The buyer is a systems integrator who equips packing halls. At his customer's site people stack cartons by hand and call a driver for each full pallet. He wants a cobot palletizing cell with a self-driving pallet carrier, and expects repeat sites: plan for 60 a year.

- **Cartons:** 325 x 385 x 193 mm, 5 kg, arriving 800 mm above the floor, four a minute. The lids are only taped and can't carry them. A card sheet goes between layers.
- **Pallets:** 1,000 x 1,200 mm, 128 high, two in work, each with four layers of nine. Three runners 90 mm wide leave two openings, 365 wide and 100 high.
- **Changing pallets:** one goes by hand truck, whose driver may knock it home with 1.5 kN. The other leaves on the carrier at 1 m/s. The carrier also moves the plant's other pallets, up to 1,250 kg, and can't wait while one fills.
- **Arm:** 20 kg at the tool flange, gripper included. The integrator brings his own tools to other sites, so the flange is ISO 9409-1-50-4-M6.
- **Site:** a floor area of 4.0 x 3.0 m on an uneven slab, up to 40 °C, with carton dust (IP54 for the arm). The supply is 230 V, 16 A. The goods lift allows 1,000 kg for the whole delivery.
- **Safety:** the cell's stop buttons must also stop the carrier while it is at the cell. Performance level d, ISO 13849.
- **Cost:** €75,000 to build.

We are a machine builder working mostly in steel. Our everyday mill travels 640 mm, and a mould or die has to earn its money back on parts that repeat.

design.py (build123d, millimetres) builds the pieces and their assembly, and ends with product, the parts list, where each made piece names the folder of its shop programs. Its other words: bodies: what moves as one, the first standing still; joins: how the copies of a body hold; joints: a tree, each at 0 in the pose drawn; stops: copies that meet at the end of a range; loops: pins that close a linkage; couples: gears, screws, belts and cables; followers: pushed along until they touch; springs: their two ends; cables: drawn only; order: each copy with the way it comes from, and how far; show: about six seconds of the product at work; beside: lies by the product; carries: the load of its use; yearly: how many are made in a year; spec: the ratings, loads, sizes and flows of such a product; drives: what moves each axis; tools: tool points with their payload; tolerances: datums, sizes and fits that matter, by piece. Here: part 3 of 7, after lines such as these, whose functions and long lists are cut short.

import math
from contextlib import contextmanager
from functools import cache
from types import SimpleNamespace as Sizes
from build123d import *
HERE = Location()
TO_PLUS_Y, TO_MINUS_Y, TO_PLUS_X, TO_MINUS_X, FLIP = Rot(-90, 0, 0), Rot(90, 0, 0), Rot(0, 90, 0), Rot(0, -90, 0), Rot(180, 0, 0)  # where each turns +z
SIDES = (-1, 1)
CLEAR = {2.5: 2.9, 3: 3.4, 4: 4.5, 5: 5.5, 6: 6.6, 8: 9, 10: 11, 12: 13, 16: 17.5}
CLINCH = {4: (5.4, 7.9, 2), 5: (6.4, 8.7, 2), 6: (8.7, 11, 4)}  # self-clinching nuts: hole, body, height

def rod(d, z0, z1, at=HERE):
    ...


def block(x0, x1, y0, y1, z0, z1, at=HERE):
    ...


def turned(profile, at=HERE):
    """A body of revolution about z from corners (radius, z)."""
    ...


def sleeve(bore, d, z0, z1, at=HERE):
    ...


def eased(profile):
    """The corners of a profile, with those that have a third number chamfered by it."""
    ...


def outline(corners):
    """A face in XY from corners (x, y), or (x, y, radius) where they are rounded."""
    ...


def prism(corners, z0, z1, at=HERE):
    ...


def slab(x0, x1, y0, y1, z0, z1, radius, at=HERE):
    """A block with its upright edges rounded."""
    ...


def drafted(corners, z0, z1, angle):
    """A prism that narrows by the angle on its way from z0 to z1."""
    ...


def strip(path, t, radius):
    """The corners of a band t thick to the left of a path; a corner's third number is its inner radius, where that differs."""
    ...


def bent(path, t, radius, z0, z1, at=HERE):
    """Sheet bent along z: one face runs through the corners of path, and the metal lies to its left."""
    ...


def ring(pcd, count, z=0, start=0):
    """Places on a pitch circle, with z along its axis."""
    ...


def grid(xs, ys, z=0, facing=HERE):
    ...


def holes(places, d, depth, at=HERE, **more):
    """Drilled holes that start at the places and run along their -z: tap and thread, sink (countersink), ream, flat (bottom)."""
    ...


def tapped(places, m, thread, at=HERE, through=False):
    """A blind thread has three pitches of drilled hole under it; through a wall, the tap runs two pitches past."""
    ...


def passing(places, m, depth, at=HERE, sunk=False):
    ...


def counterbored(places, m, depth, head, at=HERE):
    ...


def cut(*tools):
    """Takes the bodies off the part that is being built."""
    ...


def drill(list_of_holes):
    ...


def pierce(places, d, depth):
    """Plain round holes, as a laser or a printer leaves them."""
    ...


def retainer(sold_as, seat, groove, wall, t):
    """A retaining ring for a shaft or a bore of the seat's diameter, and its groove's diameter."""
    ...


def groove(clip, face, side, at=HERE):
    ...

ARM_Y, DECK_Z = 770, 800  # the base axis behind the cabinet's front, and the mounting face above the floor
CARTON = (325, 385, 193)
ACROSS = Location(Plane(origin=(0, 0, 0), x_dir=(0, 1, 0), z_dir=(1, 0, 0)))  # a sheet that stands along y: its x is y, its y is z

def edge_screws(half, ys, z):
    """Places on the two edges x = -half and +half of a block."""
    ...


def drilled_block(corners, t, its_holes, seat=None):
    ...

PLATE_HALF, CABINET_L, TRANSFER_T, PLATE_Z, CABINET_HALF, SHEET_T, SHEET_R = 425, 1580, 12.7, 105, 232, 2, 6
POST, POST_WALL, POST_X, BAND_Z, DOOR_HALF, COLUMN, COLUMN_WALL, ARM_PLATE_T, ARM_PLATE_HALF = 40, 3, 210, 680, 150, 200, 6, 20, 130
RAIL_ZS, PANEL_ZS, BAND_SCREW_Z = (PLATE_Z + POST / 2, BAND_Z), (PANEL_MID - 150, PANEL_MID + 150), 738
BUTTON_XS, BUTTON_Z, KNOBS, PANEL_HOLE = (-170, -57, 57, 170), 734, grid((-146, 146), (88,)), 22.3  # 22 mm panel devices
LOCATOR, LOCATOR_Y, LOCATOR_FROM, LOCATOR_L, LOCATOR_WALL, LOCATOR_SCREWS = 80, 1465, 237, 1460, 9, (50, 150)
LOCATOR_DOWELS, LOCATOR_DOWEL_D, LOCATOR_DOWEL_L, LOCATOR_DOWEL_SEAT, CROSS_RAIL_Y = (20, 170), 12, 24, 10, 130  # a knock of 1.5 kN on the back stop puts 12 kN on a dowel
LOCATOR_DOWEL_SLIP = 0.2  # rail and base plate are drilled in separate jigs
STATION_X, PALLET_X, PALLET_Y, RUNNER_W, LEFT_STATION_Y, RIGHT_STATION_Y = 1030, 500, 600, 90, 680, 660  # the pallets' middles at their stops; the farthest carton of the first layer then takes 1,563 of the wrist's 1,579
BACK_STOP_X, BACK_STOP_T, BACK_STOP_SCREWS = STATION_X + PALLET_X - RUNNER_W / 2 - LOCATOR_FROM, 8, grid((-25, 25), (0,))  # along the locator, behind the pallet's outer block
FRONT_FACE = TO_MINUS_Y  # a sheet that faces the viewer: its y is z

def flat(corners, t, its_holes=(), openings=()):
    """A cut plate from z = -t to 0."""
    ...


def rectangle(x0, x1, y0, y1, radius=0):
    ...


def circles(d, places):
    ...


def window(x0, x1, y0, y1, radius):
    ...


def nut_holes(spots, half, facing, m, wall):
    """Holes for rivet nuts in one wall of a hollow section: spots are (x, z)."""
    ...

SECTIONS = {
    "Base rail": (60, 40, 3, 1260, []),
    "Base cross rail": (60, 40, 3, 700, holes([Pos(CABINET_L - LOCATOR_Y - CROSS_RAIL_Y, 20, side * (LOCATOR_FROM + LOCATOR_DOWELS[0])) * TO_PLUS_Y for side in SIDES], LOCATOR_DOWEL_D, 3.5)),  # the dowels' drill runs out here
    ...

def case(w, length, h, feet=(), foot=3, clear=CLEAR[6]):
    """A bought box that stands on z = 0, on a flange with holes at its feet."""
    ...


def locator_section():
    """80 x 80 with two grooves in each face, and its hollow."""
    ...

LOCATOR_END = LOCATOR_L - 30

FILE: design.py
LOCATOR_HOLES = (holes(grid(LOCATOR_SCREWS, (0,), LOCATOR / 2), 16, LOCATOR_WALL + 0.5) + passing(grid(LOCATOR_SCREWS, (0,), -LOCATOR / 2, FLIP), 8, LOCATOR_WALL)
                 + holes(grid(LOCATOR_DOWELS, (0,), -LOCATOR / 2, FLIP), LOCATOR_DOWEL_D + LOCATOR_DOWEL_SLIP, LOCATOR_WALL + 1, ream=True)
                 + passing([Pos(LOCATOR_END, 0, LOCATOR / 2)], 12, LOCATOR_WALL) + tapped([Pos(LOCATOR_END - 60, 0, -LOCATOR / 2) * FLIP], 16, LOCATOR_WALL, through=True)
                 + tapped([Pos(BACK_STOP_X, 0, -LOCATOR / 2) * at * FLIP for at in BACK_STOP_SCREWS], 8, LOCATOR_WALL, through=True))


@cache
def make_pallet_locator():
    rim, hollow = locator_section()
    with BuildPart() as part:
        add(prism(rim, 0, LOCATOR_L, ACROSS))
        cut(prism(hollow, -1, LOCATOR_L + 1, ACROSS))
        drill(LOCATOR_HOLES)
    return part.part


@cache
def make_pallet_sensor():
    """The optics swivel behind the head's window, and are aimed at the middle block of the pallet's rear end, 0.7 m away."""
    with BuildPart() as part:
        add(turned([(0, -22), (6, -22), (6, 0), (22, 0), (22, 8), (14, 12), (14, 75), (36, 82), (36, 108), (30, 115), (0, 115)]))
    return part.part


# ================================================================ roller pick section, about its own middle
CONVEYOR_L, ROLLER_PITCH, ROLLER_COUNT, ROLLER_D, AXLE_FLATS, BELT_D, MOTOR_ROLLER = 1076, 74, 14, 50, 11, 4, 7  # the middle one drives, so that no belt pulls more than seven
CHANNEL_T, CHANNEL_ZS, CHANNEL_FLANGE, CHANNEL_SCREW_ZS = 3, (705, 812), 31, (722, 738)
CONVEYOR = Pos(0, CABINET_L + 4 + CONVEYOR_L / 2, 0)
ROLLERS = [Pos(0, (k - (ROLLER_COUNT - 1) / 2) * ROLLER_PITCH, DECK_Z - ROLLER_D / 2) * TO_PLUS_X for k in range(ROLLER_COUNT)]
GROOVES, GROOVE_R, CHANNEL_END = (190, 210), 22.5, CONVEYOR_L / 2 - 18
CHANNEL_SCREWS = [Pos(CABINET_HALF + CHANNEL_T, end * CHANNEL_END, z) * TO_PLUS_X for end in SIDES for z in CHANNEL_SCREW_ZS]
EYE_X, EYE_Y = CABINET_HALF + 19, 400
EYE_SCREWS = grid((0,), (-12, 12))


@cache
def make_conveyor_side():
    x, (z0, z1) = CABINET_HALF, CHANNEL_ZS
    with BuildPart() as part:
        add(bent([(x + CHANNEL_FLANGE, z1), (x, z1), (x, z0), (x + CHANNEL_FLANGE, z0)], CHANNEL_T, 3, -CONVEYOR_L / 2, CONVEYOR_L / 2, FRONT_FACE))
        with BuildSketch(*[Plane(at) for at in ROLLERS]):
            RegularPolygon(AXLE_FLATS / 2 + 0.15, 6, major_radius=False)
        extrude(amount=x + 10, mode=Mode.SUBTRACT)
        pierce(CHANNEL_SCREWS, CLEAR[6], CHANNEL_T)
        pierce([Pos(EYE_X, end * EYE_Y, z1) * at for end in SIDES for at in EYE_SCREWS], CLINCH[4][0], CHANNEL_T)
    return part.part


HEAD_SCREW_Y = CONVEYOR.position.Y - CHANNEL_END - CABINET_L
HEAD_NUTS = [at * Pos(0, 0, -CHANNEL_T) * FLIP for z in CHANNEL_SCREW_ZS for at in edge_screws(CABINET_HALF, (HEAD_SCREW_Y,), z)]
CARTON_SENSOR, CARTON_SENSOR_SCREWS, STOP_LIP = Pos(0, CHANNEL_T, 725) * TO_PLUS_Y, grid((-12, 12), (0,), 0, FLIP), 12  # the sensor looks up before the first roller
HEAD_HOLES = passing(CARTON_SENSOR_SCREWS, 3, CHANNEL_T, CARTON_SENSOR * Pos(0, 0, -CHANNEL_T), sunk=True)


@cache
def make_end_stop():
    """Ties the conveyor to the cabinet's posts, and stops the carton below the fixed finger's tip."""
    x = CABINET_HALF
    with BuildPart() as part:
        add(bent([(-x, 34), (-x, 0), (x, 0), (x, 34)], CHANNEL_T, 3, CHANNEL_ZS[0] + 3, DECK_Z + STOP_LIP))
        pierce([Pos(side * POST_X, 0, BAND_SCREW_Z) * TO_MINUS_Y for side in SIDES], CLEAR[6], CHANNEL_T)
        pierce(HEAD_NUTS, CLINCH[6][0], CHANNEL_T)
        drill(HEAD_HOLES)
    return part.part


@cache
def make_carton_sensor():
    with BuildPart() as part:
        add(slab(-20, 20, -15, 15, 0, 20, 3))
        pierce(CARTON_SENSOR_SCREWS, 3, 8)
    return part.part


LEG_ZS, LEG_SOLE_T = (80, 748), 8
SECTIONS["Conveyor leg"] = (POST, POST, POST_WALL, LEG_ZS[1] - LEG_ZS[0], nut_holes([(0, z - sum(LEG_ZS) / 2) for z in CHANNEL_SCREW_ZS], POST / 2, TO_PLUS_X, 6, POST_WALL))
SECTIONS["Conveyor brace"] = (POST, POST, POST_WALL, 2 * (CABINET_HALF - POST), [])
LEG_SOLE_HOLES = tapped([HERE], 16, LEG_SOLE_T, through=True)


@cache
def make_leg_sole():
    return flat(rectangle(-26, 26, -26, 26, 5), LEG_SOLE_T, LEG_SOLE_HOLES)


@cache
def make_roller():
    """Tube with its bearing heads and two grooves for round belts."""
    half = CABINET_HALF - 3
    with BuildPart() as part:
        add(sleeve(14.1, ROLLER_D, -half, half))
        cut(sleeve(14, ROLLER_D - 3, 20 - half, GROOVES[0] - 10))
        with Locations(*[(0, 0, z) for z in GROOVES]):
            Torus(GROOVE_R, BELT_D / 2 + 0.1, mode=Mode.SUBTRACT)
        cut(*[sleeve(2 * GROOVE_R, ROLLER_D + 1, z - BELT_D / 2 - 0.1, z + BELT_D / 2 + 0.1) for z in GROOVES])
    return part.part


@cache
def make_roller_axle():
    half = CABINET_HALF - 0.3
    with BuildPart() as part:
        with BuildSketch():
            RegularPolygon(AXLE_FLATS / 2, 6, major_radius=False)
        extrude(amount=half + 10, both=True)
        add(rod(14, -half, half))
        add([rod(22, side * half, side * (half - 2.5)) for side in SIDES])
    return part.part


@cache
def make_round_belt():
    with BuildSketch() as loop:
        SlotCenterPoint((0, ROLLER_PITCH / 2), (0, ROLLER_PITCH), 2 * GROOVE_R)
    path = loop.face().outer_wire()
    with BuildPart() as part:
        with BuildSketch(Plane(path @ 0, z_dir=path % 0)):
            Circle(BELT_D / 2)
        sweep(path=path)
    return part.part


@cache
def make_photo_eye():
    with BuildPart() as part:
        add(slab(-9, 9, -18, 18, 0, 3, 3))
        add(slab(-9, 9, -7, 7, 3, 42, 2))
        pierce([at * Pos(0, 0, 3) for at in EYE_SCREWS], CLEAR[4], 3)
    return part.part


# ================================================================ pallet carrier, about its own middle
CARRIER = Pos(STATION_X, 655, 0)
CARRIER_X, CARRIER_Y, GROUND_GAP, WEB_T, WEB_X, WEB_TOP, CARRIER_DECK, CARRIER_DECK_T = 455, 675, 27, 6, 221, 274, 320, 6
CORNER, CORNER_R, SKIN_INSET, HOOD_INSET, COVER_WALL, HATCH_T, SCAN_GAP, RIM_Z, RAIL, RAIL_Z = 215, 70, 10, 8, 3, 2, (166, 218), 282, 30, 193
SCAN_DEPTH, WEB_YS, WHEEL_D, WHEEL_W, WHEEL_PLATE_X, HUB_L, SHELF_Z, SHELF_T, CASTER = 63, (160, 428), 200, 50, 274, 26, 164, 10, (335, 555)
FLOOR_Z, UNDER_DECK, CABLE_Z = GROUND_GAP + WEB_T, CARRIER_DECK - CARRIER_DECK_T, 240
RAIL_X, RAIL_Y = (half - SKIN_INSET - SCAN_DEPTH - HATCH_T for half in (CARRIER_X, CARRIER_Y))  # what the hatches are screwed to
HALF_TURNS = [HERE, Rot(0, 0, 180)]
CORNER_X, CORNER_Y = CARRIER_X - CORNER, CARRIER_Y - CORNER
PLAIN_CORNERS = [turn * Pos(CORNER_X, CORNER_Y, 0) for turn in HALF_TURNS]
SCANNER_CORNERS = [turn * Pos(-CORNER_X, CORNER_Y, 0) * Rot(0, 0, 90) for turn in HALF_TURNS]
BATTERY, BATTERY_SCREWS, BATTERY_FOOT = Pos(0, -395, FLOOR_Z), grid((-170, 170), (-180, -100)), 4  # the screws lie near the rear hatch
CABLE_WAY_D, WEB_WAYS, RIB_WAY_X, BATTERY_PANEL_Y, BULKHEAD_SILL = 44, (300, 520), 335, 575, 170
SLIDE_YS, SLIDE_Z, SLIDE_T, TRAY_Y, TRAY_Z, TRAY_HALF, TRAY_T = (-150, 150), 85, 12.7, 390, 45, 200, 2
TRAY_X = WEB_X - WEB_T - SLIDE_T
GEARMOTOR_SCREWS, WHEEL_SCREWS, CASTER_SCREWS = ring(94, 6, 0, 30), ring(48, 4), grid((-40, 40), (-40, 40))
COVER_SCREWS, HOOD_TOP_SCREWS, SCANNER_AT = [Pos(24, 140), Pos(140, 24)], [Pos(30, 30), Pos(135, 35), Pos(35, 135)], Pos(148, 148, 0)  # a scanner's axis stands 6 outside the grooves' floors
CONTACTS, CONTACT_SCREWS, CONTACT_HALF, CONTACT_FLANGE = Pos(0, 520, 0), grid((-80, 80), (-25, 25)), (70, 40), 4  # the charger's tongue meets them under the front
CHASSIS_FLOOR_HOLES = tapped(BATTERY_SCREWS, 6, WEB_T, Pos(0, BATTERY.position.Y, 0), True) + tapped(CONTACT_SCREWS, 5, WEB_T, CONTACTS, True)
CASTER_SHELF_HOLES = tapped(CASTER_SCREWS, 10, SHELF_T, Pos(*CASTER), True) + tapped(COVER_SCREWS, 5, SHELF_T, PLAIN_CORNERS[0], True)
# Each drive wheel shares a rocking bogie with the rear caster on its side, and so keeps its load on an uneven floor.
CASTER_TOP, CASTER_D, CASTER_TRAIL, CASTER_HALF, BOGIE_PAD_T = 134, 100, 32, 52, 12
BOGIE, BOGIE_WALL, BOGIE_YS, BOGIE_T, WHEEL_PLATE_TOP, ARCH_Z = 80, 5, (-465, -110), 10, 150, 154
BOGIE_X, PIVOT_Y, PIVOT_HEIGHT, BOGIE_END = WHEEL_PLATE_X + BOGIE / 2, -sum(WEB_YS) / 2, CASTER_TOP - BOGIE / 2, -CASTER[1] - CASTER_HALF
AXLE_D, AXLE_L, AXLE_M, BOGIE_BUSH_D, BOGIE_BUSH_L, BOGIE_HUB_D = 16, 120, 12, 18, 17, 25  # a shoulder screw ISO 7379, in flanged bushes
BOGIE_SHIM, BOGIE_FLOAT = 1.5, 0.1  # a pack of shims on each side, picked at assembly from 0.5 to 2.5, takes up the welded gap's error
CHEEK_XS = (BOGIE_X - 58, BOGIE_X - 58 + AXLE_L - 1.5)  # the outward faces of the two plates that hold the axle; its head stays clear, so that its shoulder seats
BOGIE_HUB_XS = (CHEEK_XS[0] + BOGIE_SHIM + BOGIE_FLOAT + 1, CHEEK_XS[1] - BOGIE_T - BOGIE_SHIM - BOGIE_FLOAT - 1)
ROCK = [-round(math.degrees((SHELF_Z - SHELF_T - CASTER_TOP - BOGIE_PAD_T) / (PIVOT_Y - BOGIE_END)), 2),
        round(math.degrees((ARCH_Z - WHEEL_PLATE_TOP) / (WEB_T / 2 - WEB_YS[0] - PIVOT_Y)), 2)]  # the pad meets the shelf, or the wheel plate an outrigger
SECTIONS["Bogie beam"] = (BOGIE, BOGIE, BOGIE_WALL, BOGIE_YS[1] - BOGIE_YS[0], holes(edge_screws(BOGIE / 2, (0,), PIVOT_Y - sum(BOGIE_YS) / 2), BOGIE_HUB_D, BOGIE_WALL + 0.5))
LIFT_X, LIFT_BOLT_X, DECK_BOLT_X, SHELF_LEAD = 192, 40, 330, (233, 450)
SIDE_LATCHES, END_LATCHES = (-300, 300), (-140, 140)
SECTIONS["Top beam"] = (60, 40, 4, 836, nut_holes([(0, 0), *((0, side * x) for side in SIDES for x in (LIFT_X - LIFT_BOLT_X, LIFT_X + LIFT_BOLT_X, DECK_BOLT_X))], 20, TO_PLUS_Y, 8, 4))
SECTIONS["Side rail"] = (RAIL, RAIL, 3, 2 * WEB_YS[1] + WEB_T, nut_holes([(0, z) for z in SIDE_LATCHES], RAIL / 2, TO_PLUS_X, 6, 3))
SECTIONS["End rail"] = (RAIL, RAIL, 3, 2 * (WEB_X - WEB_T), nut_holes([(0, z) for z in END_LATCHES], RAIL / 2, TO_PLUS_X, 6, 3))


@cache
def make_chassis_floor():
    x, y = (half + 0.5 for half in CONTACT_HALF)
    return flat(rectangle(-WEB_X, WEB_X, -RAIL_Y, RAIL_Y), WEB_T, CHASSIS_FLOOR_HOLES, [window(-x, x, -y, y, 5).moved(CONTACTS)])


@cache
def make_long_web():
    slides = [(end * TRAY_Y + y, SLIDE_Z) for end in SIDES for y in SLIDE_YS]
    ways = circles(CABLE_WAY_D, [(end * y, CABLE_Z) for end in SIDES for y in WEB_WAYS]) + circles(PANEL_HOLE, [(end * BATTERY_PANEL_Y, CABLE_Z) for end in SIDES])
    arch = [(-62, FLOOR_Z), (-62, 170, 55), (62, 170, 55), (62, FLOOR_Z)]  # the gearmotor rises and falls in it
    return flat([(-RAIL_Y, FLOOR_Z), *arch, (RAIL_Y, FLOOR_Z), (RAIL_Y, WEB_TOP), (-RAIL_Y, WEB_TOP)], WEB_T, openings=circles(CLEAR[4], slides) + ways)


@cache
def make_bulkhead():
    return flat(rectangle(WEB_T - WEB_X, WEB_X - WEB_T, FLOOR_Z, WEB_TOP), WEB_T, openings=[window(-150, 150, BULKHEAD_SILL, 255, 25)])


@cache
def make_edge_trim():
    """It grips the sill that the cables lie on."""
    with BuildPart() as part:
        add(block(-120, 120, -5, 5, -10, 2))
        cut(block(-121, 121, 0.2 - WEB_T / 2, WEB_T / 2 - 0.2, -11, 0))
    return part.part


@cache
def make_outrigger():
    notch = [(RAIL_X, RAIL_Z - RAIL / 2), (RAIL_X - RAIL, RAIL_Z - RAIL / 2), (RAIL_X - RAIL, RAIL_Z + RAIL / 2), (RAIL_X, RAIL_Z + RAIL / 2)]
    inner, outer = CHEEK_XS[0] + 3, CHEEK_XS[1] - BOGIE_T - 3
    return flat([(WEB_X, FLOOR_Z), (inner, FLOOR_Z), (inner, ARCH_Z, 4), (outer, ARCH_Z, 4), (outer, FLOOR_Z), (RAIL_X, FLOOR_Z, 5), *notch, (RAIL_X, WEB_TOP), (WEB_X, WEB_TOP)], WEB_T, openings=circles(CABLE_WAY_D, [(RIB_WAY_X, CABLE_Z)]))


@cache
def make_wheel_plate():
    """It carries the gearmotor, and runs on along the bogie's beam as a rib beside the caster's pad."""
    axle, low, high, tail = Pos(0, WHEEL_D / 2, 0), WHEEL_D / 2 - 60, WHEEL_D / 2 + 60, CASTER_TOP + BOGIE_PAD_T - 4
    corners = [(60, low, 55), (60, high, 55), (-100, high, 20), (-120, WHEEL_PLATE_TOP, 20), (-200, WHEEL_PLATE_TOP, 20), (-240, tail, 20), (BOGIE_END + 10, tail, 5), (BOGIE_END + 10, CASTER_D + 6, 10),
               (BOGIE_YS[0] - 25, CASTER_D + 6, 20), (BOGIE_YS[0], CASTER_TOP - BOGIE + 10, 10), (-200, CASTER_TOP - BOGIE + 10, 20), (-100, low, 20)]
    return flat(corners, BOGIE_T, openings=circles(72.3, [axle]) + circles(CLEAR[8], [axle * at for at in GEARMOTOR_SCREWS]) + circles(BOGIE_HUB_D + 0.3, [(PIVOT_Y, PIVOT_HEIGHT)]))


BOGIE_PAD_HOLES = tapped(CASTER_SCREWS, 10, BOGIE_PAD_T, Pos(CASTER[0], -CASTER[1]), True)


@cache
def make_bogie_pad():
    outer, narrow = CASTER[0] + CASTER_HALF + 3, WHEEL_PLATE_X + BOGIE - 12
    return flat([(WHEEL_PLATE_X, BOGIE_END), (outer, BOGIE_END, 10), (outer, CASTER_HALF - CASTER[1], 20), (narrow, BOGIE_YS[0] + 15, 20), (narrow, PIVOT_Y - 60, 10), (WHEEL_PLATE_X, PIVOT_Y - 60)], BOGIE_PAD_T, BOGIE_PAD_HOLES)


BOGIE_HUB_ENDS = [Pos(0, 0, BOGIE_HUB_XS[0]) * FLIP, Pos(0, 0, BOGIE_HUB_XS[1])]
BOGIE_HUB_HOLES = holes(BOGIE_HUB_ENDS[1:], BOGIE_BUSH_D, BOGIE_HUB_XS[1] - BOGIE_HUB_XS[0] + 1, ream=True)  # reamed through after welding, as the two cheeks are drilled in line


@cache
def make_bogie_hub():
    with BuildPart() as part:
        add(sleeve(BOGIE_BUSH_D - 1, BOGIE_HUB_D, *BOGIE_HUB_XS))
        drill(BOGIE_HUB_HOLES)
    return part.part


@cache
def make_bogie_bush():
    """Its flange stands on z = 0."""
    bore, r = AXLE_D / 2 + 0.02, BOGIE_BUSH_D / 2 + 0.025
    with BuildPart() as part:
        add(turned([(bore, 1), (12, 1), (12, 0), (r, 0), (r, 1 - BOGIE_BUSH_L), (bore, 1 - BOGIE_BUSH_L)]))
    return part.part


@cache
def make_bogie_axle():
    """Its shoulder ends at z = 0."""
    r = AXLE_D / 2 - 0.015
    with BuildPart() as part:
        add(turned(eased([(0, -18), (AXLE_M / 2, -18, 0.8), (AXLE_M / 2, 0), (r, 0, 0.3), (r, AXLE_L + 0.2), (12, AXLE_L + 0.2), (12, AXLE_L + 11, 0.8), (0, AXLE_L + 11)])))
        with BuildSketch(Plane.XY.offset(AXLE_L + 11)):
            RegularPolygon(4, 6, major_radius=False)
        extrude(amount=-6, mode=Mode.SUBTRACT)
    return part.part


AXLE_AT = Pos(0, PIVOT_HEIGHT)
CHEEK_HOLES = {"Inner cheek": tapped([AXLE_AT], AXLE_M, BOGIE_T, through=True), "Outer cheek": holes([AXLE_AT], AXLE_D, BOGIE_T + 1, ream=True)}


@cache
def make_bogie_cheek(name):
    half = (WEB_YS[1] - WEB_YS[0] - WEB_T) / 2
    return flat(rectangle(-half, half, PIVOT_HEIGHT - 35, PIVOT_HEIGHT + 35), BOGIE_T, CHEEK_HOLES[name])


@cache
def make_caster_shelf():
    """At the rear it carries only the corner cover, and stops the bogie."""
    y, side, end = WEB_YS[1] + WEB_T / 2, RAIL_X - 4, RAIL_Y - 4
    return flat([(WEB_X, y), (side, y), (side, CORNER_Y + 2), (396, CORNER_Y + 2), (430, 496), (430, 650, 50), (276, 650), (CORNER_X + 2, 616), (CORNER_X + 2, end), (WEB_X, end)], SHELF_T, CASTER_SHELF_HOLES, circles(10, [SHELF_LEAD]))


CASTER_SPACER_T = SHELF_Z - SHELF_T - CASTER_TOP
CASTER_SPACER_HOLES = passing(CASTER_SCREWS, 10, CASTER_SPACER_T)


@cache
def make_caster_spacer():
    return flat(rectangle(-CASTER_HALF - 8, CASTER_HALF + 8, -CASTER_HALF - 8, CASTER_HALF + 8, 15), CASTER_SPACER_T, CASTER_SPACER_HOLES)


@cache
def make_charging_contacts():
    """Two copper bars in a plastic block, flush with the floor's underside; its flange lies on z = 0."""
    x, y = CONTACT_HALF
    with BuildPart() as part:
        add([slab(-x, x, -y, y, -WEB_T, CONTACT_FLANGE + 4, 5), slab(-x - 20, x + 20, -y, y, 0, CONTACT_FLANGE, 5)])
        pierce([at * Pos(0, 0, CONTACT_FLANGE) for at in CONTACT_SCREWS], CLEAR[5], CONTACT_FLANGE)
    return part.part


@cache
def make_gearmotor():
    """Its face is at z = 0; encoder and brake are under the rear cap."""
    with BuildPart() as part:
        add(turned([(0, -200), (46, -200), (50, -196), (50, -80), (55, -80), (55, 0), (36, 0), (36, 4), (30.1, 4), (30.1, -20), (0, -20)]))
        pierce(GEARMOTOR_SCREWS, 8, 16)
    return part.part


@cache
def make_gearmotor_hub():
    with BuildPart() as part:
        add(turned([(0, -19.9), (30, -19.9), (30, 5), (34, 5), (34, HUB_L), (0, HUB_L)]))
        pierce([at * Pos(0, 0, HUB_L) for at in WHEEL_SCREWS], 8, 16)
    return part.part


@cache
def make_drive_wheel():
    r = WHEEL_D / 2
    with BuildPart() as part:
        add(turned(eased([(8, 0), (r, 0, 4), (r, WHEEL_W, 4), (r - 22, WHEEL_W), (r - 30, 10), (8, 10)])))
        pierce([at * Pos(0, 0, 10) for at in WHEEL_SCREWS], CLEAR[8], 10)
    return part.part


SWIVEL_Z = CASTER_TOP - 22  # the foot of the king pin


@cache
def make_caster_plate():
    with BuildPart() as part:
        add(slab(-CASTER_HALF, CASTER_HALF, -CASTER_HALF, CASTER_HALF, CASTER_TOP - 6, CASTER_TOP, 10))
        add(turned([(0, 0), (30, 0), (30, 6), (26, 6), (26, 16), (0, 16)], Pos(0, 0, SWIVEL_Z)))
        pierce([at * Pos(0, 0, CASTER_TOP) for at in CASTER_SCREWS], CLEAR[10], 6)
    return part.part


@cache
def make_caster_fork():
    leg = [(-38, SWIVEL_Z - 6), (34, SWIVEL_Z - 6), (16 - CASTER_TRAIL, CASTER_D / 2 - 16, 8), (-18 - CASTER_TRAIL, CASTER_D / 2 - 16, 12)]
    with BuildPart() as part:
        add(turned([(0, -10), (40, -10), (40, 12), (26.05, 12), (26.05, 6.05), (30.05, 6.05), (30.05, -0.05), (0, -0.05)], Pos(0, 0, SWIVEL_Z)))
        add([prism(leg, side * 22.2, side * 28, ACROSS) for side in SIDES])
        add(rod(16, -25, 25, Pos(0, -CASTER_TRAIL, CASTER_D / 2) * TO_PLUS_X))
    return part.part


@cache
def make_caster_wheel():
    with BuildPart() as part:
        add(turned(eased([(8.03, -22), (CASTER_D / 2, -22, 4), (CASTER_D / 2, 22, 4), (8.03, 22)])))
    return part.part


@cache
def make_battery():
    return case(320, 400, 125, BATTERY_SCREWS, BATTERY_FOOT)


@cache
def make_outer_slide():
    """Telescopic slide 45 x 12.7; z = 0 is the wall that it is screwed to."""
    with BuildPart() as part:
        add(block(-TRAY_HALF, TRAY_HALF, -22.5, 22.5, 0, SLIDE_T - 1))
        cut(block(-300, 300, -15.05, 15.05, 5, 9.05), block(-300, 300, -12.05, 12.05, 5, SLIDE_T))
        pierce(grid(SLIDE_YS, (0,), 0, FLIP), 4, 4.5)
    return part.part


@cache
def make_inner_slide():
    with BuildPart() as part:
        add([block(-TRAY_HALF, TRAY_HALF, -15, 15, 5.05, 9), block(-TRAY_HALF, TRAY_HALF, -12, 12, 9, SLIDE_T)])
        pierce(grid(SLIDE_YS, (0,), SLIDE_T), 4, 6.5)
    return part.part


# In the drawer: what it is sold as, width, length, height, grams, x, y.
DRAWER_GEAR = {"Carrier computer": ("fanless vehicle computer with wireless, 24 V 45 W", 170, 200, 70, 2200, -95, 80), "Safety controller": ("safety controller 24 V, with two contactors 48 V 80 A", 150, 120, 95, 1400, -95, -110),
               "Wheel controller": ("four-channel motor controller 48 V 60 A", 150, 200, 75, 2400, 95, -70), "Converter": ("converter 48 V to 24 V 15 A, with fuses", 150, 120, 60, 1100, 95, 136),
               "Signal driver": ("lamp, colour strip and sounder driver on CAN, 24 V, 24 outputs of 1 A", 150, 34, 60, 250, 95, 53)}
GEAR_SCREWS = grid((-55, 55), (0,), 0, FLIP)
TRAY_SCREWS = [Pos(side * (TRAY_X - TRAY_T), y, SLIDE_Z - TRAY_Z) * facing for side, facing in zip(SIDES, (TO_PLUS_X, TO_MINUS_X)) for y in SLIDE_YS]
TRAY_GEAR_SCREWS = [Pos(x, y, 0) * at for *_, x, y in DRAWER_GEAR.values() for at in GEAR_SCREWS]


@cache
def make_drawer_tray():
    with BuildPart() as part:
        add(bent([(-TRAY_X, 110), (-TRAY_X, 0), (TRAY_X, 0), (TRAY_X, 110)], TRAY_T, 2, -TRAY_HALF, TRAY_HALF, FRONT_FACE))
        pierce(TRAY_SCREWS + TRAY_GEAR_SCREWS, CLEAR[4], TRAY_T)
    return part.part


@cache
def make_drawer_device(name):
    _, w, length, h, *_ = DRAWER_GEAR[name]
    with BuildPart() as part:
        add(slab(-w / 2, w / 2, -length / 2, length / 2, 0, h, 5))
        pierce(GEAR_SCREWS, 4, 8)
    return part.part


def corner_outline(inset, edge=0):
    """A corner module from above; it is open toward the chassis at x = edge and y = edge."""
    far, end = CORNER - inset, CORNER_BEVEL + 0.4 * inset
    return [(edge, edge), (far - end + edge, edge), (far, end), (far, far, CORNER_R - inset), (end, far), (edge, far - end + edge)]


def corner_loft(rows):
    """Through outlines (z, inset, edge)."""
    return Solid.make_loft([outline(corner_outline(inset, edge)).outer_wire().moved(Pos(0, 0, z)) for z, inset, edge in rows], ruled=True)


CORNER_FACES = [Pos(CORNER, 0, 0) * TO_PLUS_X * Rot(0, 0, 90), Pos(0, CORNER, 0) * TO_PLUS_Y * Rot(0, 0, 180)]  # y is up on both
CORNER_BEVEL, COVER_DRAFT, HOOD_DRAFT, HOOD_WALL, POCKET_INSET, POCKET_YS, LAMP_Z = 15, 1, 0.6, 4, 25, (30, 84), 250
HOOD_PLATE = UNDER_DECK - HOOD_WALL
HOOD_AT_LAMPS = HOOD_WALL - 2 * (HOOD_PLATE - LAMP_Z - 15) * math.tan(math.radians(HOOD_DRAFT))  # the wall under a button's nut


def on_corner(face, along, z, inset, from_z, draft):
    """A place on a face that has the inset at from_z, and leans inward by the draft as it rises."""
    return CORNER_FACES[face] * Pos(along * (1 - 2 * face), from_z, -inset) * Rot(-draft, 0, 0) * Pos(0, z - from_z, 0)


COVER_SEAM, COVER_STEP = 7, 0.6  # the seam under each corner cover's top edge is moulded as a step
PROXIMITY = [on_corner(face, 125, 50, 0, GROUND_GAP, COVER_DRAFT) for face in (0, 1)]
PROXIMITY_HOLES = holes(PROXIMITY, 12.2, COVER_WALL + 1)
SCANNER_PCD, SCANNER_SEAT_D, SCANNER_SEAT_T = 70, 86, 5  # each scanner is screwed to the deck, on a seat that passes clear through its hood
SCANNER_SCREWS, SCANNER_TOP = [SCANNER_AT * at for at in ring(SCANNER_PCD, 2)], UNDER_DECK - SCANNER_SEAT_T
FACET, LEGEND, LEGEND_T, CONTROL_XS = 74, (94, 40), 1, (-30, 0, 30)  # the control panel lies on a flat across the rear left corner
CONTROL_PANEL = Rot(0, 0, 45) * Pos((2 * (CORNER - HOOD_INSET) - FACET) / math.sqrt(2), 0, HOOD_PLATE) * TO_PLUS_X * Rot(0, 0, 90) * Rot(HOOD_DRAFT, 0, 0) * Pos(0, LAMP_Z - HOOD_PLATE, 0)


@cache
def cover_skin():
    with BuildPart() as part:
        add(drafted(corner_outline(0), GROUND_GAP, SHELF_Z + COVER_WALL - COVER_SEAM, COVER_DRAFT))
        add(drafted(corner_outline(COVER_STEP), GROUND_GAP, SHELF_Z + COVER_WALL, COVER_DRAFT))
        fillet([e for e in part.edges().group_by(Axis.Z)[-1] if min(e.center().X, e.center().Y) > 5], COVER_WALL + 1.5)
    return part.part


@cache
def cover_moulding():
    with BuildPart() as room:
        add(drafted(corner_outline(COVER_WALL, -8), GROUND_GAP, SHELF_Z, COVER_DRAFT))
        fillet(room.edges().group_by(Axis.Z)[-1], 1.5)
    with BuildPart() as part:
        add(cover_skin())
        cut(room.part)
        pierce([at * Pos(0, 0, SHELF_Z + COVER_WALL) for at in COVER_SCREWS], CLEAR[5], COVER_WALL)
    return part.part


@cache
def make_corner_cover():
    with BuildPart() as part:
        add(cover_moulding())
        drill(PROXIMITY_HOLES)
    return part.part


def hood_fittings(side):
    """The places of the stop button, on the face that looks sideways, and of the two lamps."""
    spot = lambda face, along, inset: on_corner(face, along, LAMP_Z, inset, HOOD_PLATE, -HOOD_DRAFT)
    return spot(side, sum(POCKET_YS) / 2, POCKET_INSET), [spot(side, 110, HOOD_INSET), spot(1 - side, 42, HOOD_INSET)]


def hood_holes(side):
    button, lamps = hood_fittings(side)
    return holes([button], PANEL_HOLE, HOOD_WALL) + holes(lamps, 8, HOOD_WALL)


def bumper_skin():
    return corner_loft([(RIM_Z, 0, 0), (UNDER_DECK - 9, 0.5, 1.2), (UNDER_DECK, HOOD_INSET - 1, 1.7)])


@cache
def hood_moulding(side, facet=0):
    """The top plate with the bumper's skirt, and the wall that hangs within it, with a flute for the stop button."""
    far, flute, end = CORNER - HOOD_INSET, CORNER - POCKET_INSET, CORNER_BEVEL + 3
    corner = [(far, far - facet), (far - facet, far)] if facet else [(far, far, CORNER_R - HOOD_INSET - HOOD_WALL)]
    wall = [(far - 11, end - 11), (far, end), (far, POCKET_YS[0]), (flute, POCKET_YS[0]), (flute, POCKET_YS[1]), (far, POCKET_YS[1]), *corner, (end, far), (end - 11, far - 11)]
    with BuildPart() as part:
        add(bumper_skin())
        cut(corner_loft([(RIM_Z, COVER_WALL, -1), (HOOD_PLATE - 6, COVER_WALL + 0.5, -1), (HOOD_PLATE - 2, HOOD_INSET - 1.5, -1)]))
        cut(corner_loft([(RIM_Z, HOOD_INSET + 1.5, -1), (HOOD_PLATE, HOOD_INSET + 2, -1)]))
        add(drafted(strip(wall, HOOD_WALL, 1.5), HOOD_PLATE, SCAN_GAP[1] - 2, HOOD_DRAFT))
        pierce([at * Pos(0, 0, UNDER_DECK) for at in HOOD_TOP_SCREWS], CLEAR[5], HOOD_WALL)
        if side:
            window_r = SCANNER_SEAT_D / 2 + 3
            cut(turned([(0, HOOD_PLATE), (window_r + 0.1, HOOD_PLATE), (window_r, UNDER_DECK), (0, UNDER_DECK)], SCANNER_AT))
            mirror(part.part, Plane((0, 0, 0), z_dir=(1, -1, 0)), mode=Mode.REPLACE)
    return part.part


@cache
def make_hood(side):
    """Side 0 stands at a plain corner; side 1, its mirror image, covers a scanner."""
    with BuildPart() as part:
        add(hood_moulding(side))
        drill(hood_holes(side))
    return part.part


@cache
def make_panel_hood():
    with BuildPart() as part:
        add(hood_moulding(0, FACET))
        drill(hood_holes(0))
        pierce([CONTROL_PANEL * Pos(x, 0) for x in CONTROL_XS], PANEL_HOLE + 0.3, HOOD_WALL)
    return part.part


@cache
def make_legend_plate():
    w, h = LEGEND
    return flat(rectangle(-w / 2, w / 2, -h / 2, h / 2, 6), LEGEND_T, openings=circles(PANEL_HOLE, grid(CONTROL_XS, (0,))))

@cache
def make_scanner_seat():
    with BuildPart() as part:
        with BuildSketch():
            Circle(SCANNER_SEAT_D / 2)
            with PolarLocations(SCANNER_PCD / 2, 2):
                Circle(CLEAR[5] / 2, mode=Mode.SUBTRACT)
        extrude(amount=SCANNER_SEAT_T)
    return part.part


@cache
def make_scanner():
    """It hangs head down, and scans 200 above the floor."""
    with BuildPart() as part:
        add(turned([(0, 172), (34, 172), (38, 176), (46, 214), (52, 218), (52, SCANNER_TOP), (0, SCANNER_TOP)], SCANNER_AT))
        pierce([at * Pos(0, 0, SCANNER_TOP) for at in SCANNER_SCREWS], 5, 12)
    return part.part


@cache
def make_signal_lamp():
    with BuildPart() as part:
        add(slab(-14, 14, -26, 26, 0, 3, 7))
    return part.part


@cache
def make_proximity_sensor():
    with BuildPart() as part:
        add(turned([(0, -COVER_WALL - 5), (10, -COVER_WALL - 5), (10, -COVER_WALL), (6, -COVER_WALL), (6, 0), (0, 0)]))
    return part.part


@cache
def make_hatch_latch():
    """Knurled thumb screw M6, so that a hand gets to the battery's switch without a tool."""
    with BuildPart() as part:
        add(turned(eased([(0, -16), (3, -16, 0.6), (3, 0), (12, 0), (12, 5, 0.8), (0, 5)])))
        cut(block(-13, 13, -1, 1, 3, 6))
    return part.part


def latches(ys):
    return [Pos(-SCAN_DEPTH, y, RAIL_Z) * TO_PLUS_X for y in ys]


POD, POD_SCREWS, CAMERA_XS = Pos(0, 0, 108) * ACROSS, grid((0,), (-35, 35)), (-45, 45)
POD_BAY, POD_BAY_DEPTH, POD_BAY_DRAFT = [(8, -44, 10), (62, -44, 10), (74, 44, 10), (8, 44, 10)], 4, 30  # each camera lies in a dished bay beside the pod's middle rib
STRIP_LEAD = Pos(-22, 0, SCAN_GAP[1] + HATCH_T)


def hatch(half, latch_ys, more=()):
    """Its lower face is at x = 0 and looks toward +x; the groove is the scanners' line of sight."""
    low, high = SCAN_GAP
    with BuildPart() as part:
        add(bent([(0, GROUND_GAP + 3), (0, low), (-SCAN_DEPTH, low), (-SCAN_DEPTH, high), (-6, high), (-6, RIM_Z - 1)], HATCH_T, 2, -half, half, FRONT_FACE))
        pierce(latches(latch_ys), CLEAR[6], HATCH_T)
        pierce([STRIP_LEAD], 6, HATCH_T)
        for places, d in more:
            pierce(places, d, HATCH_T)
    return part.part


@cache
def make_side_hatch():
    return hatch(CORNER_Y - 2, SIDE_LATCHES)


@cache
def make_rear_hatch():
    return hatch(CORNER_X - 2, END_LATCHES)


@cache
def make_front_hatch():
    return hatch(CORNER_X - 2, END_LATCHES, [([POD * at for at in POD_SCREWS], CLEAR[4]), ([POD * Pos(x, 0) for x in CAMERA_XS], 12)])


@cache
def make_camera_pod():
    with BuildPart() as part:
        add(Solid.make_loft([outline([(-w + 14, -h, 14), (w - 14, -h, 14), (w, h, 14), (-w, h, 14)]).outer_wire().moved(Pos(0, 0, z)) for w, h, z in ((88, 54, 0), (80, 49, SKIN_INSET))]))
        add(slab(-100, 100, -64, 55, 0, 1.5, 2))
        cut(*[drafted([(side * x, y, r) for x, y, r in POD_BAY], SKIN_INSET, SKIN_INSET - POD_BAY_DEPTH, POD_BAY_DRAFT) for side in SIDES])
        cut(*[slab(x - 12.2, x + 12.2, -40.2, 40.2, -1, 20, 8.2) for x in CAMERA_XS])
        drill(counterbored(POD_SCREWS, 4, SKIN_INSET, 5, Pos(0, 0, SKIN_INSET)))
    return part.part


@cache
def make_depth_camera():
    with BuildPart() as part:
        add(slab(-12, 12, -40, 40, 0, SKIN_INSET - 1, 8))
    return part.part


@cache
def make_light_strip(half):
    with BuildPart() as part:
        add(block(-32, -12, -half, half, SCAN_GAP[1] - 8, SCAN_GAP[1]))
    return part.part


RIM_W, RIM_H, RIM_GRIP = 25, UNDER_DECK - RIM_Z, 29.5  # the screws' heads lie in a rebate
RIM_SECTION = [(-RIM_W, -RIM_GRIP), (-11, -RIM_GRIP), (-11, -RIM_H), (-3, -RIM_H), (0, 4 - RIM_H), (0, -8), (-7, 0), (-RIM_W, 0)]
RIMS = {"Side rim": (CORNER_Y - 1, (-360, 0, 360)), "End rim": (CORNER_X - 1, (-170, 170))}
RIM_PLACES = {"Side rim": [turn * Pos(CARRIER_X - HOOD_INSET, 0, UNDER_DECK) for turn in HALF_TURNS],
              "End rim": [turn * Rot(0, 0, 90) * Pos(CARRIER_Y - HOOD_INSET, 0, UNDER_DECK) for turn in HALF_TURNS]}


def rim_screws(name, z):
    return [Pos(-18, y, z) * FLIP for y in RIMS[name][1]]


def rim_holes(name):
    return passing(rim_screws(name, -RIM_GRIP), 5, RIM_GRIP, sunk=True)


@cache
def make_rim(name):
    half = RIMS[name][0]
    with BuildPart() as part:
        add(prism(RIM_SECTION, -half, half, FRONT_FACE))
        drill(rim_holes(name))
    return part.part


BEAM_YS = [end * y for end in SIDES for y in WEB_YS]
MODULE_HOLES = grid((-300, 300), (-488, 488))  # M12, beside the corner pads, for other top modules
DECK_BOLTS, LIFT_BOLTS, PADS = grid((-DECK_BOLT_X, DECK_BOLT_X), BEAM_YS) + grid((0,), (-WEB_YS[0], WEB_YS[0])), grid((-LIFT_BOLT_X, LIFT_BOLT_X), BEAM_YS), grid((-330, 0, 330), (-570, 0, 570))
ACCESS, ACCESS_X, ACCESS_Y, ACCESS_T, DECK_PAD_T, LIFT_LEAD = grid((-172, 172), (0,)), 75, 90, 3, 2, Pos(-24, -215, 0)  # the access plates lie flush, under the lift
ACCESS_SCREWS = grid((8 - ACCESS_X, ACCESS_X - 8), (8 - ACCESS_Y, ACCESS_Y - 8))
ACCESS_HOLES, ACCESS_REBATE = passing(ACCESS_SCREWS, 3, ACCESS_T, sunk=True), rectangle(-ACCESS_X - 0.4, ACCESS_X + 0.4, -ACCESS_Y - 0.4, ACCESS_Y + 0.4, 8.4)
LIFTS = [turn * Pos(LIFT_X, 0, 0) for turn in HALF_TURNS[::-1]]
CARRIER_DECK_HOLES = (passing(DECK_BOLTS, 8, CARRIER_DECK_T, sunk=True) + tapped(MODULE_HOLES, 12, CARRIER_DECK_T, through=True)
                      + passing([at * spot for at in SCANNER_CORNERS for spot in SCANNER_SCREWS], 5, CARRIER_DECK_T, sunk=True)
                      + tapped([at * spot for at in PLAIN_CORNERS + SCANNER_CORNERS for spot in HOOD_TOP_SCREWS], 5, CARRIER_DECK_T, through=True)
                      + tapped([at * spot * FLIP for name in RIMS for at in RIM_PLACES[name] for spot in rim_screws(name, -UNDER_DECK)], 5, CARRIER_DECK_T, through=True)
                      + tapped([at * spot * Pos(0, 0, -CARRIER_DECK_T) * FLIP for at in ACCESS for spot in ACCESS_SCREWS], 3, CARRIER_DECK_T - ACCESS_T, through=True))


@cache
def deck_blank():
    x, y, step = CARRIER_X - 11, CARRIER_Y - 11, 5
    quarter = [(x - step, CORNER_Y), (x, CORNER_Y + 12), (x, y, CORNER_R - 11), (CORNER_X + 12, y), (CORNER_X, y - step)]
    half = quarter + [(-u, *rest) for u, *rest in reversed(quarter)]
    openings = [window(16 - ACCESS_X, ACCESS_X - 16, 16 - ACCESS_Y, ACCESS_Y - 16, 10).moved(at) for at in ACCESS] + circles(CLEAR[8], [at * bolt for at in LIFTS for bolt in LIFT_BOLTS]) + circles(16, [at * LIFT_LEAD for at in LIFTS])
    return flat(half + [(-u, -v, *r) for u, v, *r in half], CARRIER_DECK_T, openings=openings)


@cache
def make_carrier_deck():
    blank = deck_blank()
    with BuildPart() as part:
        add(blank)
        cut(*[prism(ACCESS_REBATE, -ACCESS_T, 1, at) for at in ACCESS])
        drill(CARRIER_DECK_HOLES)
    return part.part


@cache
def make_deck_pad():
    return flat(rectangle(-50, 50, -65, 65, 12), DECK_PAD_T)


@cache
def make_access_plate():
    return flat(rectangle(-ACCESS_X, ACCESS_X, -ACCESS_Y, ACCESS_Y, 8), ACCESS_T, ACCESS_HOLES)


# ================================================================ pallet lift: two beams on the deck; in each an actuator pushes a pair of ramps under the lid's rollers
LIFT_W, LIFT_L, LIFT_H, LIFT_RISE, LID_T, NOSE_L, SOLE_T, SOLE_HALF, CHEEK_T, RAMP_T = 162, 1200, 107, 60, 5, 60, 6, 72, 8, 10  # the lids enter 25 under a racked pallet's cross boards
RAMP_PLAY, LID_PLAY, GIB_PLAY = 2, 1.5, 0.15  # a side: ramps and lid pass the cheeks as welded; only the guide block's slot is a fit, and both its flanks are milled in one set-up after welding
CHEEK_TABS, TAB_L, TAB_Z = (90, 230, 380), 60, 1  # each cheek stands in notches of the sole's edge, one in the middle and three to each end, and is welded from outside
GIB_FLOOR, GIB_RELIEF = TAB_Z + CHEEK_T, 8  # the middle tab bridges the guide block's slot
PIN_D, PIN_YS, PIN_Z, CAM_STROKE, YOKE_Y, YOKE_T, ACTUATOR_Z = 12, (-300, 300), 24, 200, 50, 20, 38
TRACK_D, TRACK_W, SPACER_D, SLIDEWAY_T = 24, 9.8, 16, 2  # needle track rollers RSTO 8 run on the hardened pins
RAMP_FROM, RAMP_TO = 10, 190  # along the stroke
LID_END, RAMP_X, ACTUATOR_YS, SCREW_TUBE_X, ACTUATOR_FOOT = LIFT_L / 2 - NOSE_L, SOLE_HALF - CHEEK_T - RAMP_PLAY, (-282, 35), 24, 5
ACTUATOR_FEET = (ACTUATOR_YS[0] - 16, ACTUATOR_YS[1] + 25)
ACTUATOR_SCREWS, NOSE_SCREWS = grid((-30, 30), ACTUATOR_FEET), grid((-45, 45), (LID_END - 14,))
GIB_L, GIB_ZS, GIB_T, KEEPER_YS, KEEPER_Z, OVERTRAVEL = 40, (GIB_FLOOR + 1, 57), 10, (-450, 450), 11, 1  # a bronze block on each skirt guides the lid lengthwise; set screws keep it on
GIB_SCREWS = [(0, z) for z in (GIB_ZS[0] + 9, GIB_ZS[1] - 12)]
LIFT_SOLE_HOLES = passing(LIFT_BOLTS, 8, SOLE_T, sunk=True) + tapped(ACTUATOR_SCREWS, 6, SOLE_T, through=True)
YOKE_HOLES = passing([Pos(SCREW_TUBE_X, ACTUATOR_Z)], 10, YOKE_T)
KEEPERS, SKIRT_SCREWS = edge_screws(LIFT_W / 2, KEEPER_YS, KEEPER_Z), [at for y, z in GIB_SCREWS for at in edge_screws(LIFT_W / 2, (y,), z)]
LID_HOLES = (passing([turn * at for turn in HALF_TURNS for at in NOSE_SCREWS], 5, LID_T, Pos(0, 0, LIFT_H), sunk=True) + passing(SKIRT_SCREWS, 6, LID_T, sunk=True)
             + tapped(KEEPERS, 6, LID_T, through=True) + holes(edge_screws(LIFT_W / 2, PIN_YS, PIN_Z), PIN_D + 0.1, LID_T + 0.5))


@cache
def make_lift_sole():
    notch = outline(rectangle(-CHEEK_T, CHEEK_T, -TAB_L / 2 - 0.15, TAB_L / 2 + 0.15))
    notches = [notch.moved(at) for at in grid((-SOLE_HALF, SOLE_HALF), [0, *(end * y for end in SIDES for y in CHEEK_TABS)])]
    return flat(rectangle(-SOLE_HALF, SOLE_HALF, 10 - LID_END, LID_END - 10), SOLE_T, LIFT_SOLE_HOLES, circles(16, [LIFT_LEAD]) + notches)


CHEEK_FROM, CHEEK_TOP = GIB_L / 2 + GIB_PLAY, LIFT_H - LID_T - 1


def lift_cheek(start):
    end, relief = LID_END - 35, (GIB_L / 2 + 4, GIB_FLOOR + GIB_RELIEF)
    notch = lambda y, w, edge, foot, radius: [(y + w, edge, 1), (y + w, foot, radius), (y - w, foot, radius), (y - w, edge, 1)]
    pin, keeper = notch(PIN_YS[1], SPACER_D / 2 + 2, CHEEK_TOP, PIN_Z - SPACER_D / 2 - 2, 8), notch(KEEPER_YS[1], -5, SOLE_T, KEEPER_Z + LIFT_RISE + OVERTRAVEL + 3, 4)
    tabs = [corner for y in CHEEK_TABS for corner in ((y - TAB_L / 2, SOLE_T), (y - TAB_L / 2, TAB_Z), (y + TAB_L / 2, TAB_Z), (y + TAB_L / 2, SOLE_T))]
    half = [(TAB_L / 2, TAB_Z), (TAB_L / 2, SOLE_T), *tabs, *keeper, (end, SOLE_T), (end, CHEEK_TOP, 5), *pin, (start, CHEEK_TOP), (start, relief[1]), relief, (relief[0], GIB_FLOOR, 4)]
    return flat([*half, *((-y, *rest) for y, *rest in reversed(half))], CHEEK_T)


@cache
def make_lift_cheek():
    """A whole side: the guide block runs in its middle slot. The pins run clear in the slots from above; the keepers end their way in the slots from below."""
    return lift_cheek(CHEEK_FROM)


GIB = rectangle(-GIB_L / 2, GIB_L / 2, *GIB_ZS, 2)
GIB_HOLES = tapped([Pos(*at, GIB_T) for at in GIB_SCREWS], 6, GIB_T, through=True)


@cache
def make_guide_block():
    return drilled_block(GIB, GIB_T, GIB_HOLES)


@cache
def make_slideway():
    return flat(rectangle(-RAMP_T / 2 - 2, RAMP_T / 2, 15 - LID_END, LID_END - 15), SLIDEWAY_T)


@cache
def make_lift_ramp():
    """An even slope under each roller, so that the lid may take the load at any height, and a level top on which the load rides."""
    sole, low, (rear, front) = SOLE_T + SLIDEWAY_T, PIN_Z - TRACK_D / 2, PIN_YS
    slope = lambda y: [(y - RAMP_FROM, low, 20), (y - RAMP_TO, low + LIFT_RISE, 40), (y - CAM_STROKE - 18, low + LIFT_RISE, 4)]
    return flat([(rear - CAM_STROKE - 18, sole, 2), (front + 10, sole, 2), (front + 10, low), *slope(front), (front - CAM_STROKE - 18, 60, 3), (rear + 40, 60, 10), (rear + 12, low, 4), *slope(rear)], RAMP_T)


@cache
def make_lift_yoke():
    return flat(rectangle(RAMP_T - RAMP_X, RAMP_X - RAMP_T, 16, 60), YOKE_T, YOKE_HOLES)


ACTUATOR_AXIS, PLUNGER_REAR, GEAR_CASE_L = Pos(SCREW_TUBE_X, 0, ACTUATOR_Z) * TO_PLUS_Y, -215, 45


@cache
def make_lift_actuator():
    """Gear case at the rear, with the screw's tube and the motor side by side before it; the lead leaves under the motor."""
    rear, front = ACTUATOR_YS
    with BuildPart() as part:
        add(slab(-48, 48, SOLE_T, 70, -rear - GEAR_CASE_L, -rear, 6, FRONT_FACE))
        add(slab(SCREW_TUBE_X - 21, SCREW_TUBE_X + 21, SOLE_T, ACTUATOR_Z + 22, -front, -rear, 4, FRONT_FACE))
        add(rod(52, rear, rear + GEAR_CASE_L + 165, Pos(LIFT_LEAD.position.X, 0, ACTUATOR_Z) * TO_PLUS_Y))
        add([slab(-42, 42, *ys, SOLE_T, SOLE_T + ACTUATOR_FOOT, 4) for ys in ((ACTUATOR_FEET[0] - 12, rear + 10), (front - 20, ACTUATOR_FEET[1] + 12))])
        cut(rod(32.1, PLUNGER_REAR, PLUNGER_REAR + 20 + CAM_STROKE, ACTUATOR_AXIS), rod(25.1, PLUNGER_REAR, YOKE_Y, ACTUATOR_AXIS))
        pierce([Pos(0, 0, SOLE_T + ACTUATOR_FOOT) * at for at in ACTUATOR_SCREWS], CLEAR[6], ACTUATOR_FOOT)
    return part.part


@cache
def make_lift_plunger():
    with BuildPart() as part:
        add(turned([(0, PLUNGER_REAR), (16, PLUNGER_REAR), (16, PLUNGER_REAR + 20), (12.5, PLUNGER_REAR + 20), (12.5, YOKE_Y), (5, YOKE_Y), (5, YOKE_Y - 24), (0, YOKE_Y - 24)], ACTUATOR_AXIS))
    return part.part


@cache
def make_lift_lid():
    x = LIFT_W / 2
    with BuildPart() as part:
        add(bent([(x, 2), (x, LIFT_H), (-x, LIFT_H), (-x, 2)], LID_T, 5, -LID_END, LID_END, FRONT_FACE))
        drill(LID_HOLES)
    return part.part


PIN_RING, PIN_RING_Z, PIN_HALF = retainer(f"circlip DIN 471 for a {PIN_D} shaft", PIN_D, 11.5, 2.5, 1), LIFT_W / 2 + 0.5, LIFT_W / 2 + 4


@cache
def make_lift_pin():
    """It lies loose in the skirts, so that it can bend, between two circlips."""
    with BuildPart() as part:
        add(rod(PIN_D, -PIN_HALF, PIN_HALF))
        cut(*[groove(PIN_RING, side * PIN_RING_Z, side) for side in SIDES])
    return part.part


WASHER_BORE, WASHER_D, WASHER_XS = PIN_D + 0.2, 34, (RAMP_X + 0.1, SOLE_HALF + LID_PLAY, LIFT_W / 2 - LID_T - 0.1)
THRUST_WASHER = [(WASHER_BORE / 2, WASHER_XS[2]), (WASHER_D / 2, WASHER_XS[2]), (WASHER_D / 2, WASHER_XS[1]), (SPACER_D / 2, WASHER_XS[1]), (SPACER_D / 2, WASHER_XS[0]), (WASHER_BORE / 2, WASHER_XS[0])]
SPACER_BORE, SPACER_HALF = PIN_D + 1, RAMP_X - RAMP_T - 0.1


@cache
def make_thrust_washer():
    """Its flange guides the lid sideways on the cheek, and its hub keeps the roller on its ramp."""
    with BuildPart() as part:
        add(turned(THRUST_WASHER))
    return part.part


@cache
def make_roller_spacer():
    with BuildPart() as part:
        add(sleeve(SPACER_BORE, SPACER_D, -SPACER_HALF, SPACER_HALF))
    return part.part


NOSE_WALL, NOSE_Z, NOSE_TIP = 3, 8, (43, 58)  # the tip's half width and height
TONGUE, TONGUE_DRAFT = rectangle(-62, 62, LID_END - 32, LID_END + 12, 7), 3  # the foot of the core under the tongue, which shuts on the cavity


@cache
def nose_skin():
    (tip, low), rear, front = NOSE_TIP, LID_END + 0.3, LIFT_L / 2
    with BuildPart() as part:
        add(drafted([(-LIFT_W / 2, rear), (LIFT_W / 2, rear), (LIFT_W / 2, rear + 8), (tip, front), (-tip, front), (-LIFT_W / 2, rear + 8)], NOSE_Z, LIFT_H, COVER_DRAFT))
        cut(prism([(rear + 8, LIFT_H), (front, low), (front, LIFT_H)], -LIFT_W, LIFT_W, ACROSS))
        fillet([e for e in part.edges() if e.center().Z > NOSE_Z + 1 and e.center().Y > rear + 3], NOSE_WALL + 1.5)
    return part.part


@cache
def make_lift_nose():
    """The lead-in at a lid's end: a shell, open below, with a tongue under the lid."""
    under = LIFT_H - LID_T
    with BuildPart() as part:
        add(nose_skin())
        offset(amount=-NOSE_WALL, openings=part.faces().sort_by(Axis.Z)[0])
        cut(under_tongue(under - NOSE_WALL))
        add(under_tongue(under) & block(-LIFT_W, LIFT_W, 0, LID_END + 4, under - NOSE_WALL, under))
        pierce([at * Pos(0, 0, under) for at in NOSE_SCREWS], CLEAR[5], NOSE_WALL)
    return part.part


def under_tongue(top):
    return drafted(TONGUE, NOSE_Z, top, TONGUE_DRAFT)


# ================================================================ pallet rack: the right side, about the rack's middle
RACK, RACK_HALF, RACK_L, RACK_H, RACK_T, RACK_SHELF, RACK_LEG, RACK_LEG_YS = Pos(STATION_X, 650, 0), 591, 1300, 352, 8, 205, (100, 200, 5), (-548, 0, 548)
RACK_LEG_X, RACK_CAP_T = RACK_HALF - RACK_LEG[0] / 2 - 2, 10
RACK_SCREWS = grid((-16, 16), (0,))
RACK_SHELF_SCREWS, RACK_GUIDE_PLAY = [Pos(RACK_LEG_X, y, 0) * at for y in RACK_LEG_YS for at in RACK_SCREWS], 5
RACK_CAP_HOLES = tapped(RACK_SCREWS, 8, RACK_CAP_T, through=True)
SECTIONS["Rack leg"] = (*RACK_LEG, RACK_H - 2 * RACK_T - RACK_CAP_T, [])


@cache
def make_rack_sole():
    """With two holes for the M12 floor anchors that keep a loaded side upright."""
    x, y = RACK_LEG[0] / 2 + 2, RACK_L / 2
    return flat(rectangle(-x, x, -y, y, 12), RACK_T, openings=circles(CLEAR[12], [(0, -275), (0, 275)]))


@cache
def make_rack_cap():
    x, y = RACK_LEG[0] / 2, RACK_LEG[1] / 2
    return flat(rectangle(-x, x, -y, y, 2 * RACK_LEG[2]), RACK_CAP_T, RACK_CAP_HOLES)


@cache
def make_rack_shelf():
    y = RACK_L / 2
    return flat([(RACK_HALF - RACK_SHELF, -y, 5), (RACK_HALF, -y, 14), (RACK_HALF, y, 14), (RACK_HALF - RACK_SHELF, y, 5)], RACK_T, openings=circles(CLEAR[8], RACK_SHELF_SCREWS))


@cache
def make_rack_guide():
    """A lip beside the pallet, with a lead-in at the front and a stop behind the runner; the lift raises the pallet clear of it."""
    x, outer, front, stop = PALLET_X + RACK_GUIDE_PLAY, RACK_HALF - 21, 70 - RACK_L / 2, RIGHT_STATION_Y + PALLET_Y - RACK.position.Y
    corners = [(x + 8, front, 3), (outer, front, 8), (outer, RACK_L / 2 - 5, 8), (x - 75, RACK_L / 2 - 5, 8), (x - 75, stop, 5), (x, stop), (x, front + 25)]
    return flat(corners, RACK_T, openings=circles(CLEAR[8], RACK_SHELF_SCREWS))


# ================================================================ what the cell works on; the plant's belt conveyors, fence and shelving are left out
PALLET_ZS, BLOCK_L = (20, 100, 114, 128), 110
SLATS = [(0, 92), *((side * x, w) for side in SIDES for x, w in ((94, 90), (275, 100), (PALLET_X - RUNNER_W / 2, RUNNER_W)))]
LEFT_PALLET, RIGHT_PALLET = Pos(-STATION_X, LEFT_STATION_Y, 0), Pos(STATION_X, RIGHT_STATION_Y, RACK_H)
STACK_PITCH, RELEASE = (340, 403), 4  # 18 between the rows: a finger stands 8.5 proud of its carton, and opens by the release


@cache
def make_pallet():
    xs, ys = [k * (PALLET_X - RUNNER_W / 2) for k in (-1, 0, 1)], [k * (PALLET_Y - BLOCK_L / 2) for k in (-1, 0, 1)]
    with BuildPart() as part:
        add([block(x - RUNNER_W / 2, x + RUNNER_W / 2, -PALLET_Y, PALLET_Y, 0, PALLET_ZS[0]) for x in xs])
        add([block(x - RUNNER_W / 2, x + RUNNER_W / 2, y - BLOCK_L / 2, y + BLOCK_L / 2, *PALLET_ZS[:2]) for x in xs for y in ys])
        add([block(-PALLET_X, PALLET_X, y - BLOCK_L / 2, y + BLOCK_L / 2, *PALLET_ZS[1:3]) for y in ys])
        add([block(x - w / 2, x + w / 2, -PALLET_Y, PALLET_Y, *PALLET_ZS[2:]) for x, w in SLATS])
    return part.part


@cache
def make_carton():
    with BuildPart() as part:
        Box(*CARTON, align=(Align.CENTER, Align.CENTER, Align.MIN))
        chamfer(part.edges(), 2)
    return part.part


# The hand pallet truck, about its steering axis.
TRUCK, TRUCK_HALF, FORK_W, TRUCK_WALL, TRUCK_WHEEL, TILLER_D, TILLER_FOOT, TILLER_TOP, TILLER_Y = Pos(-1100, -420, 0), 340, 170, 330, 180, 32, 300, 1325, -62
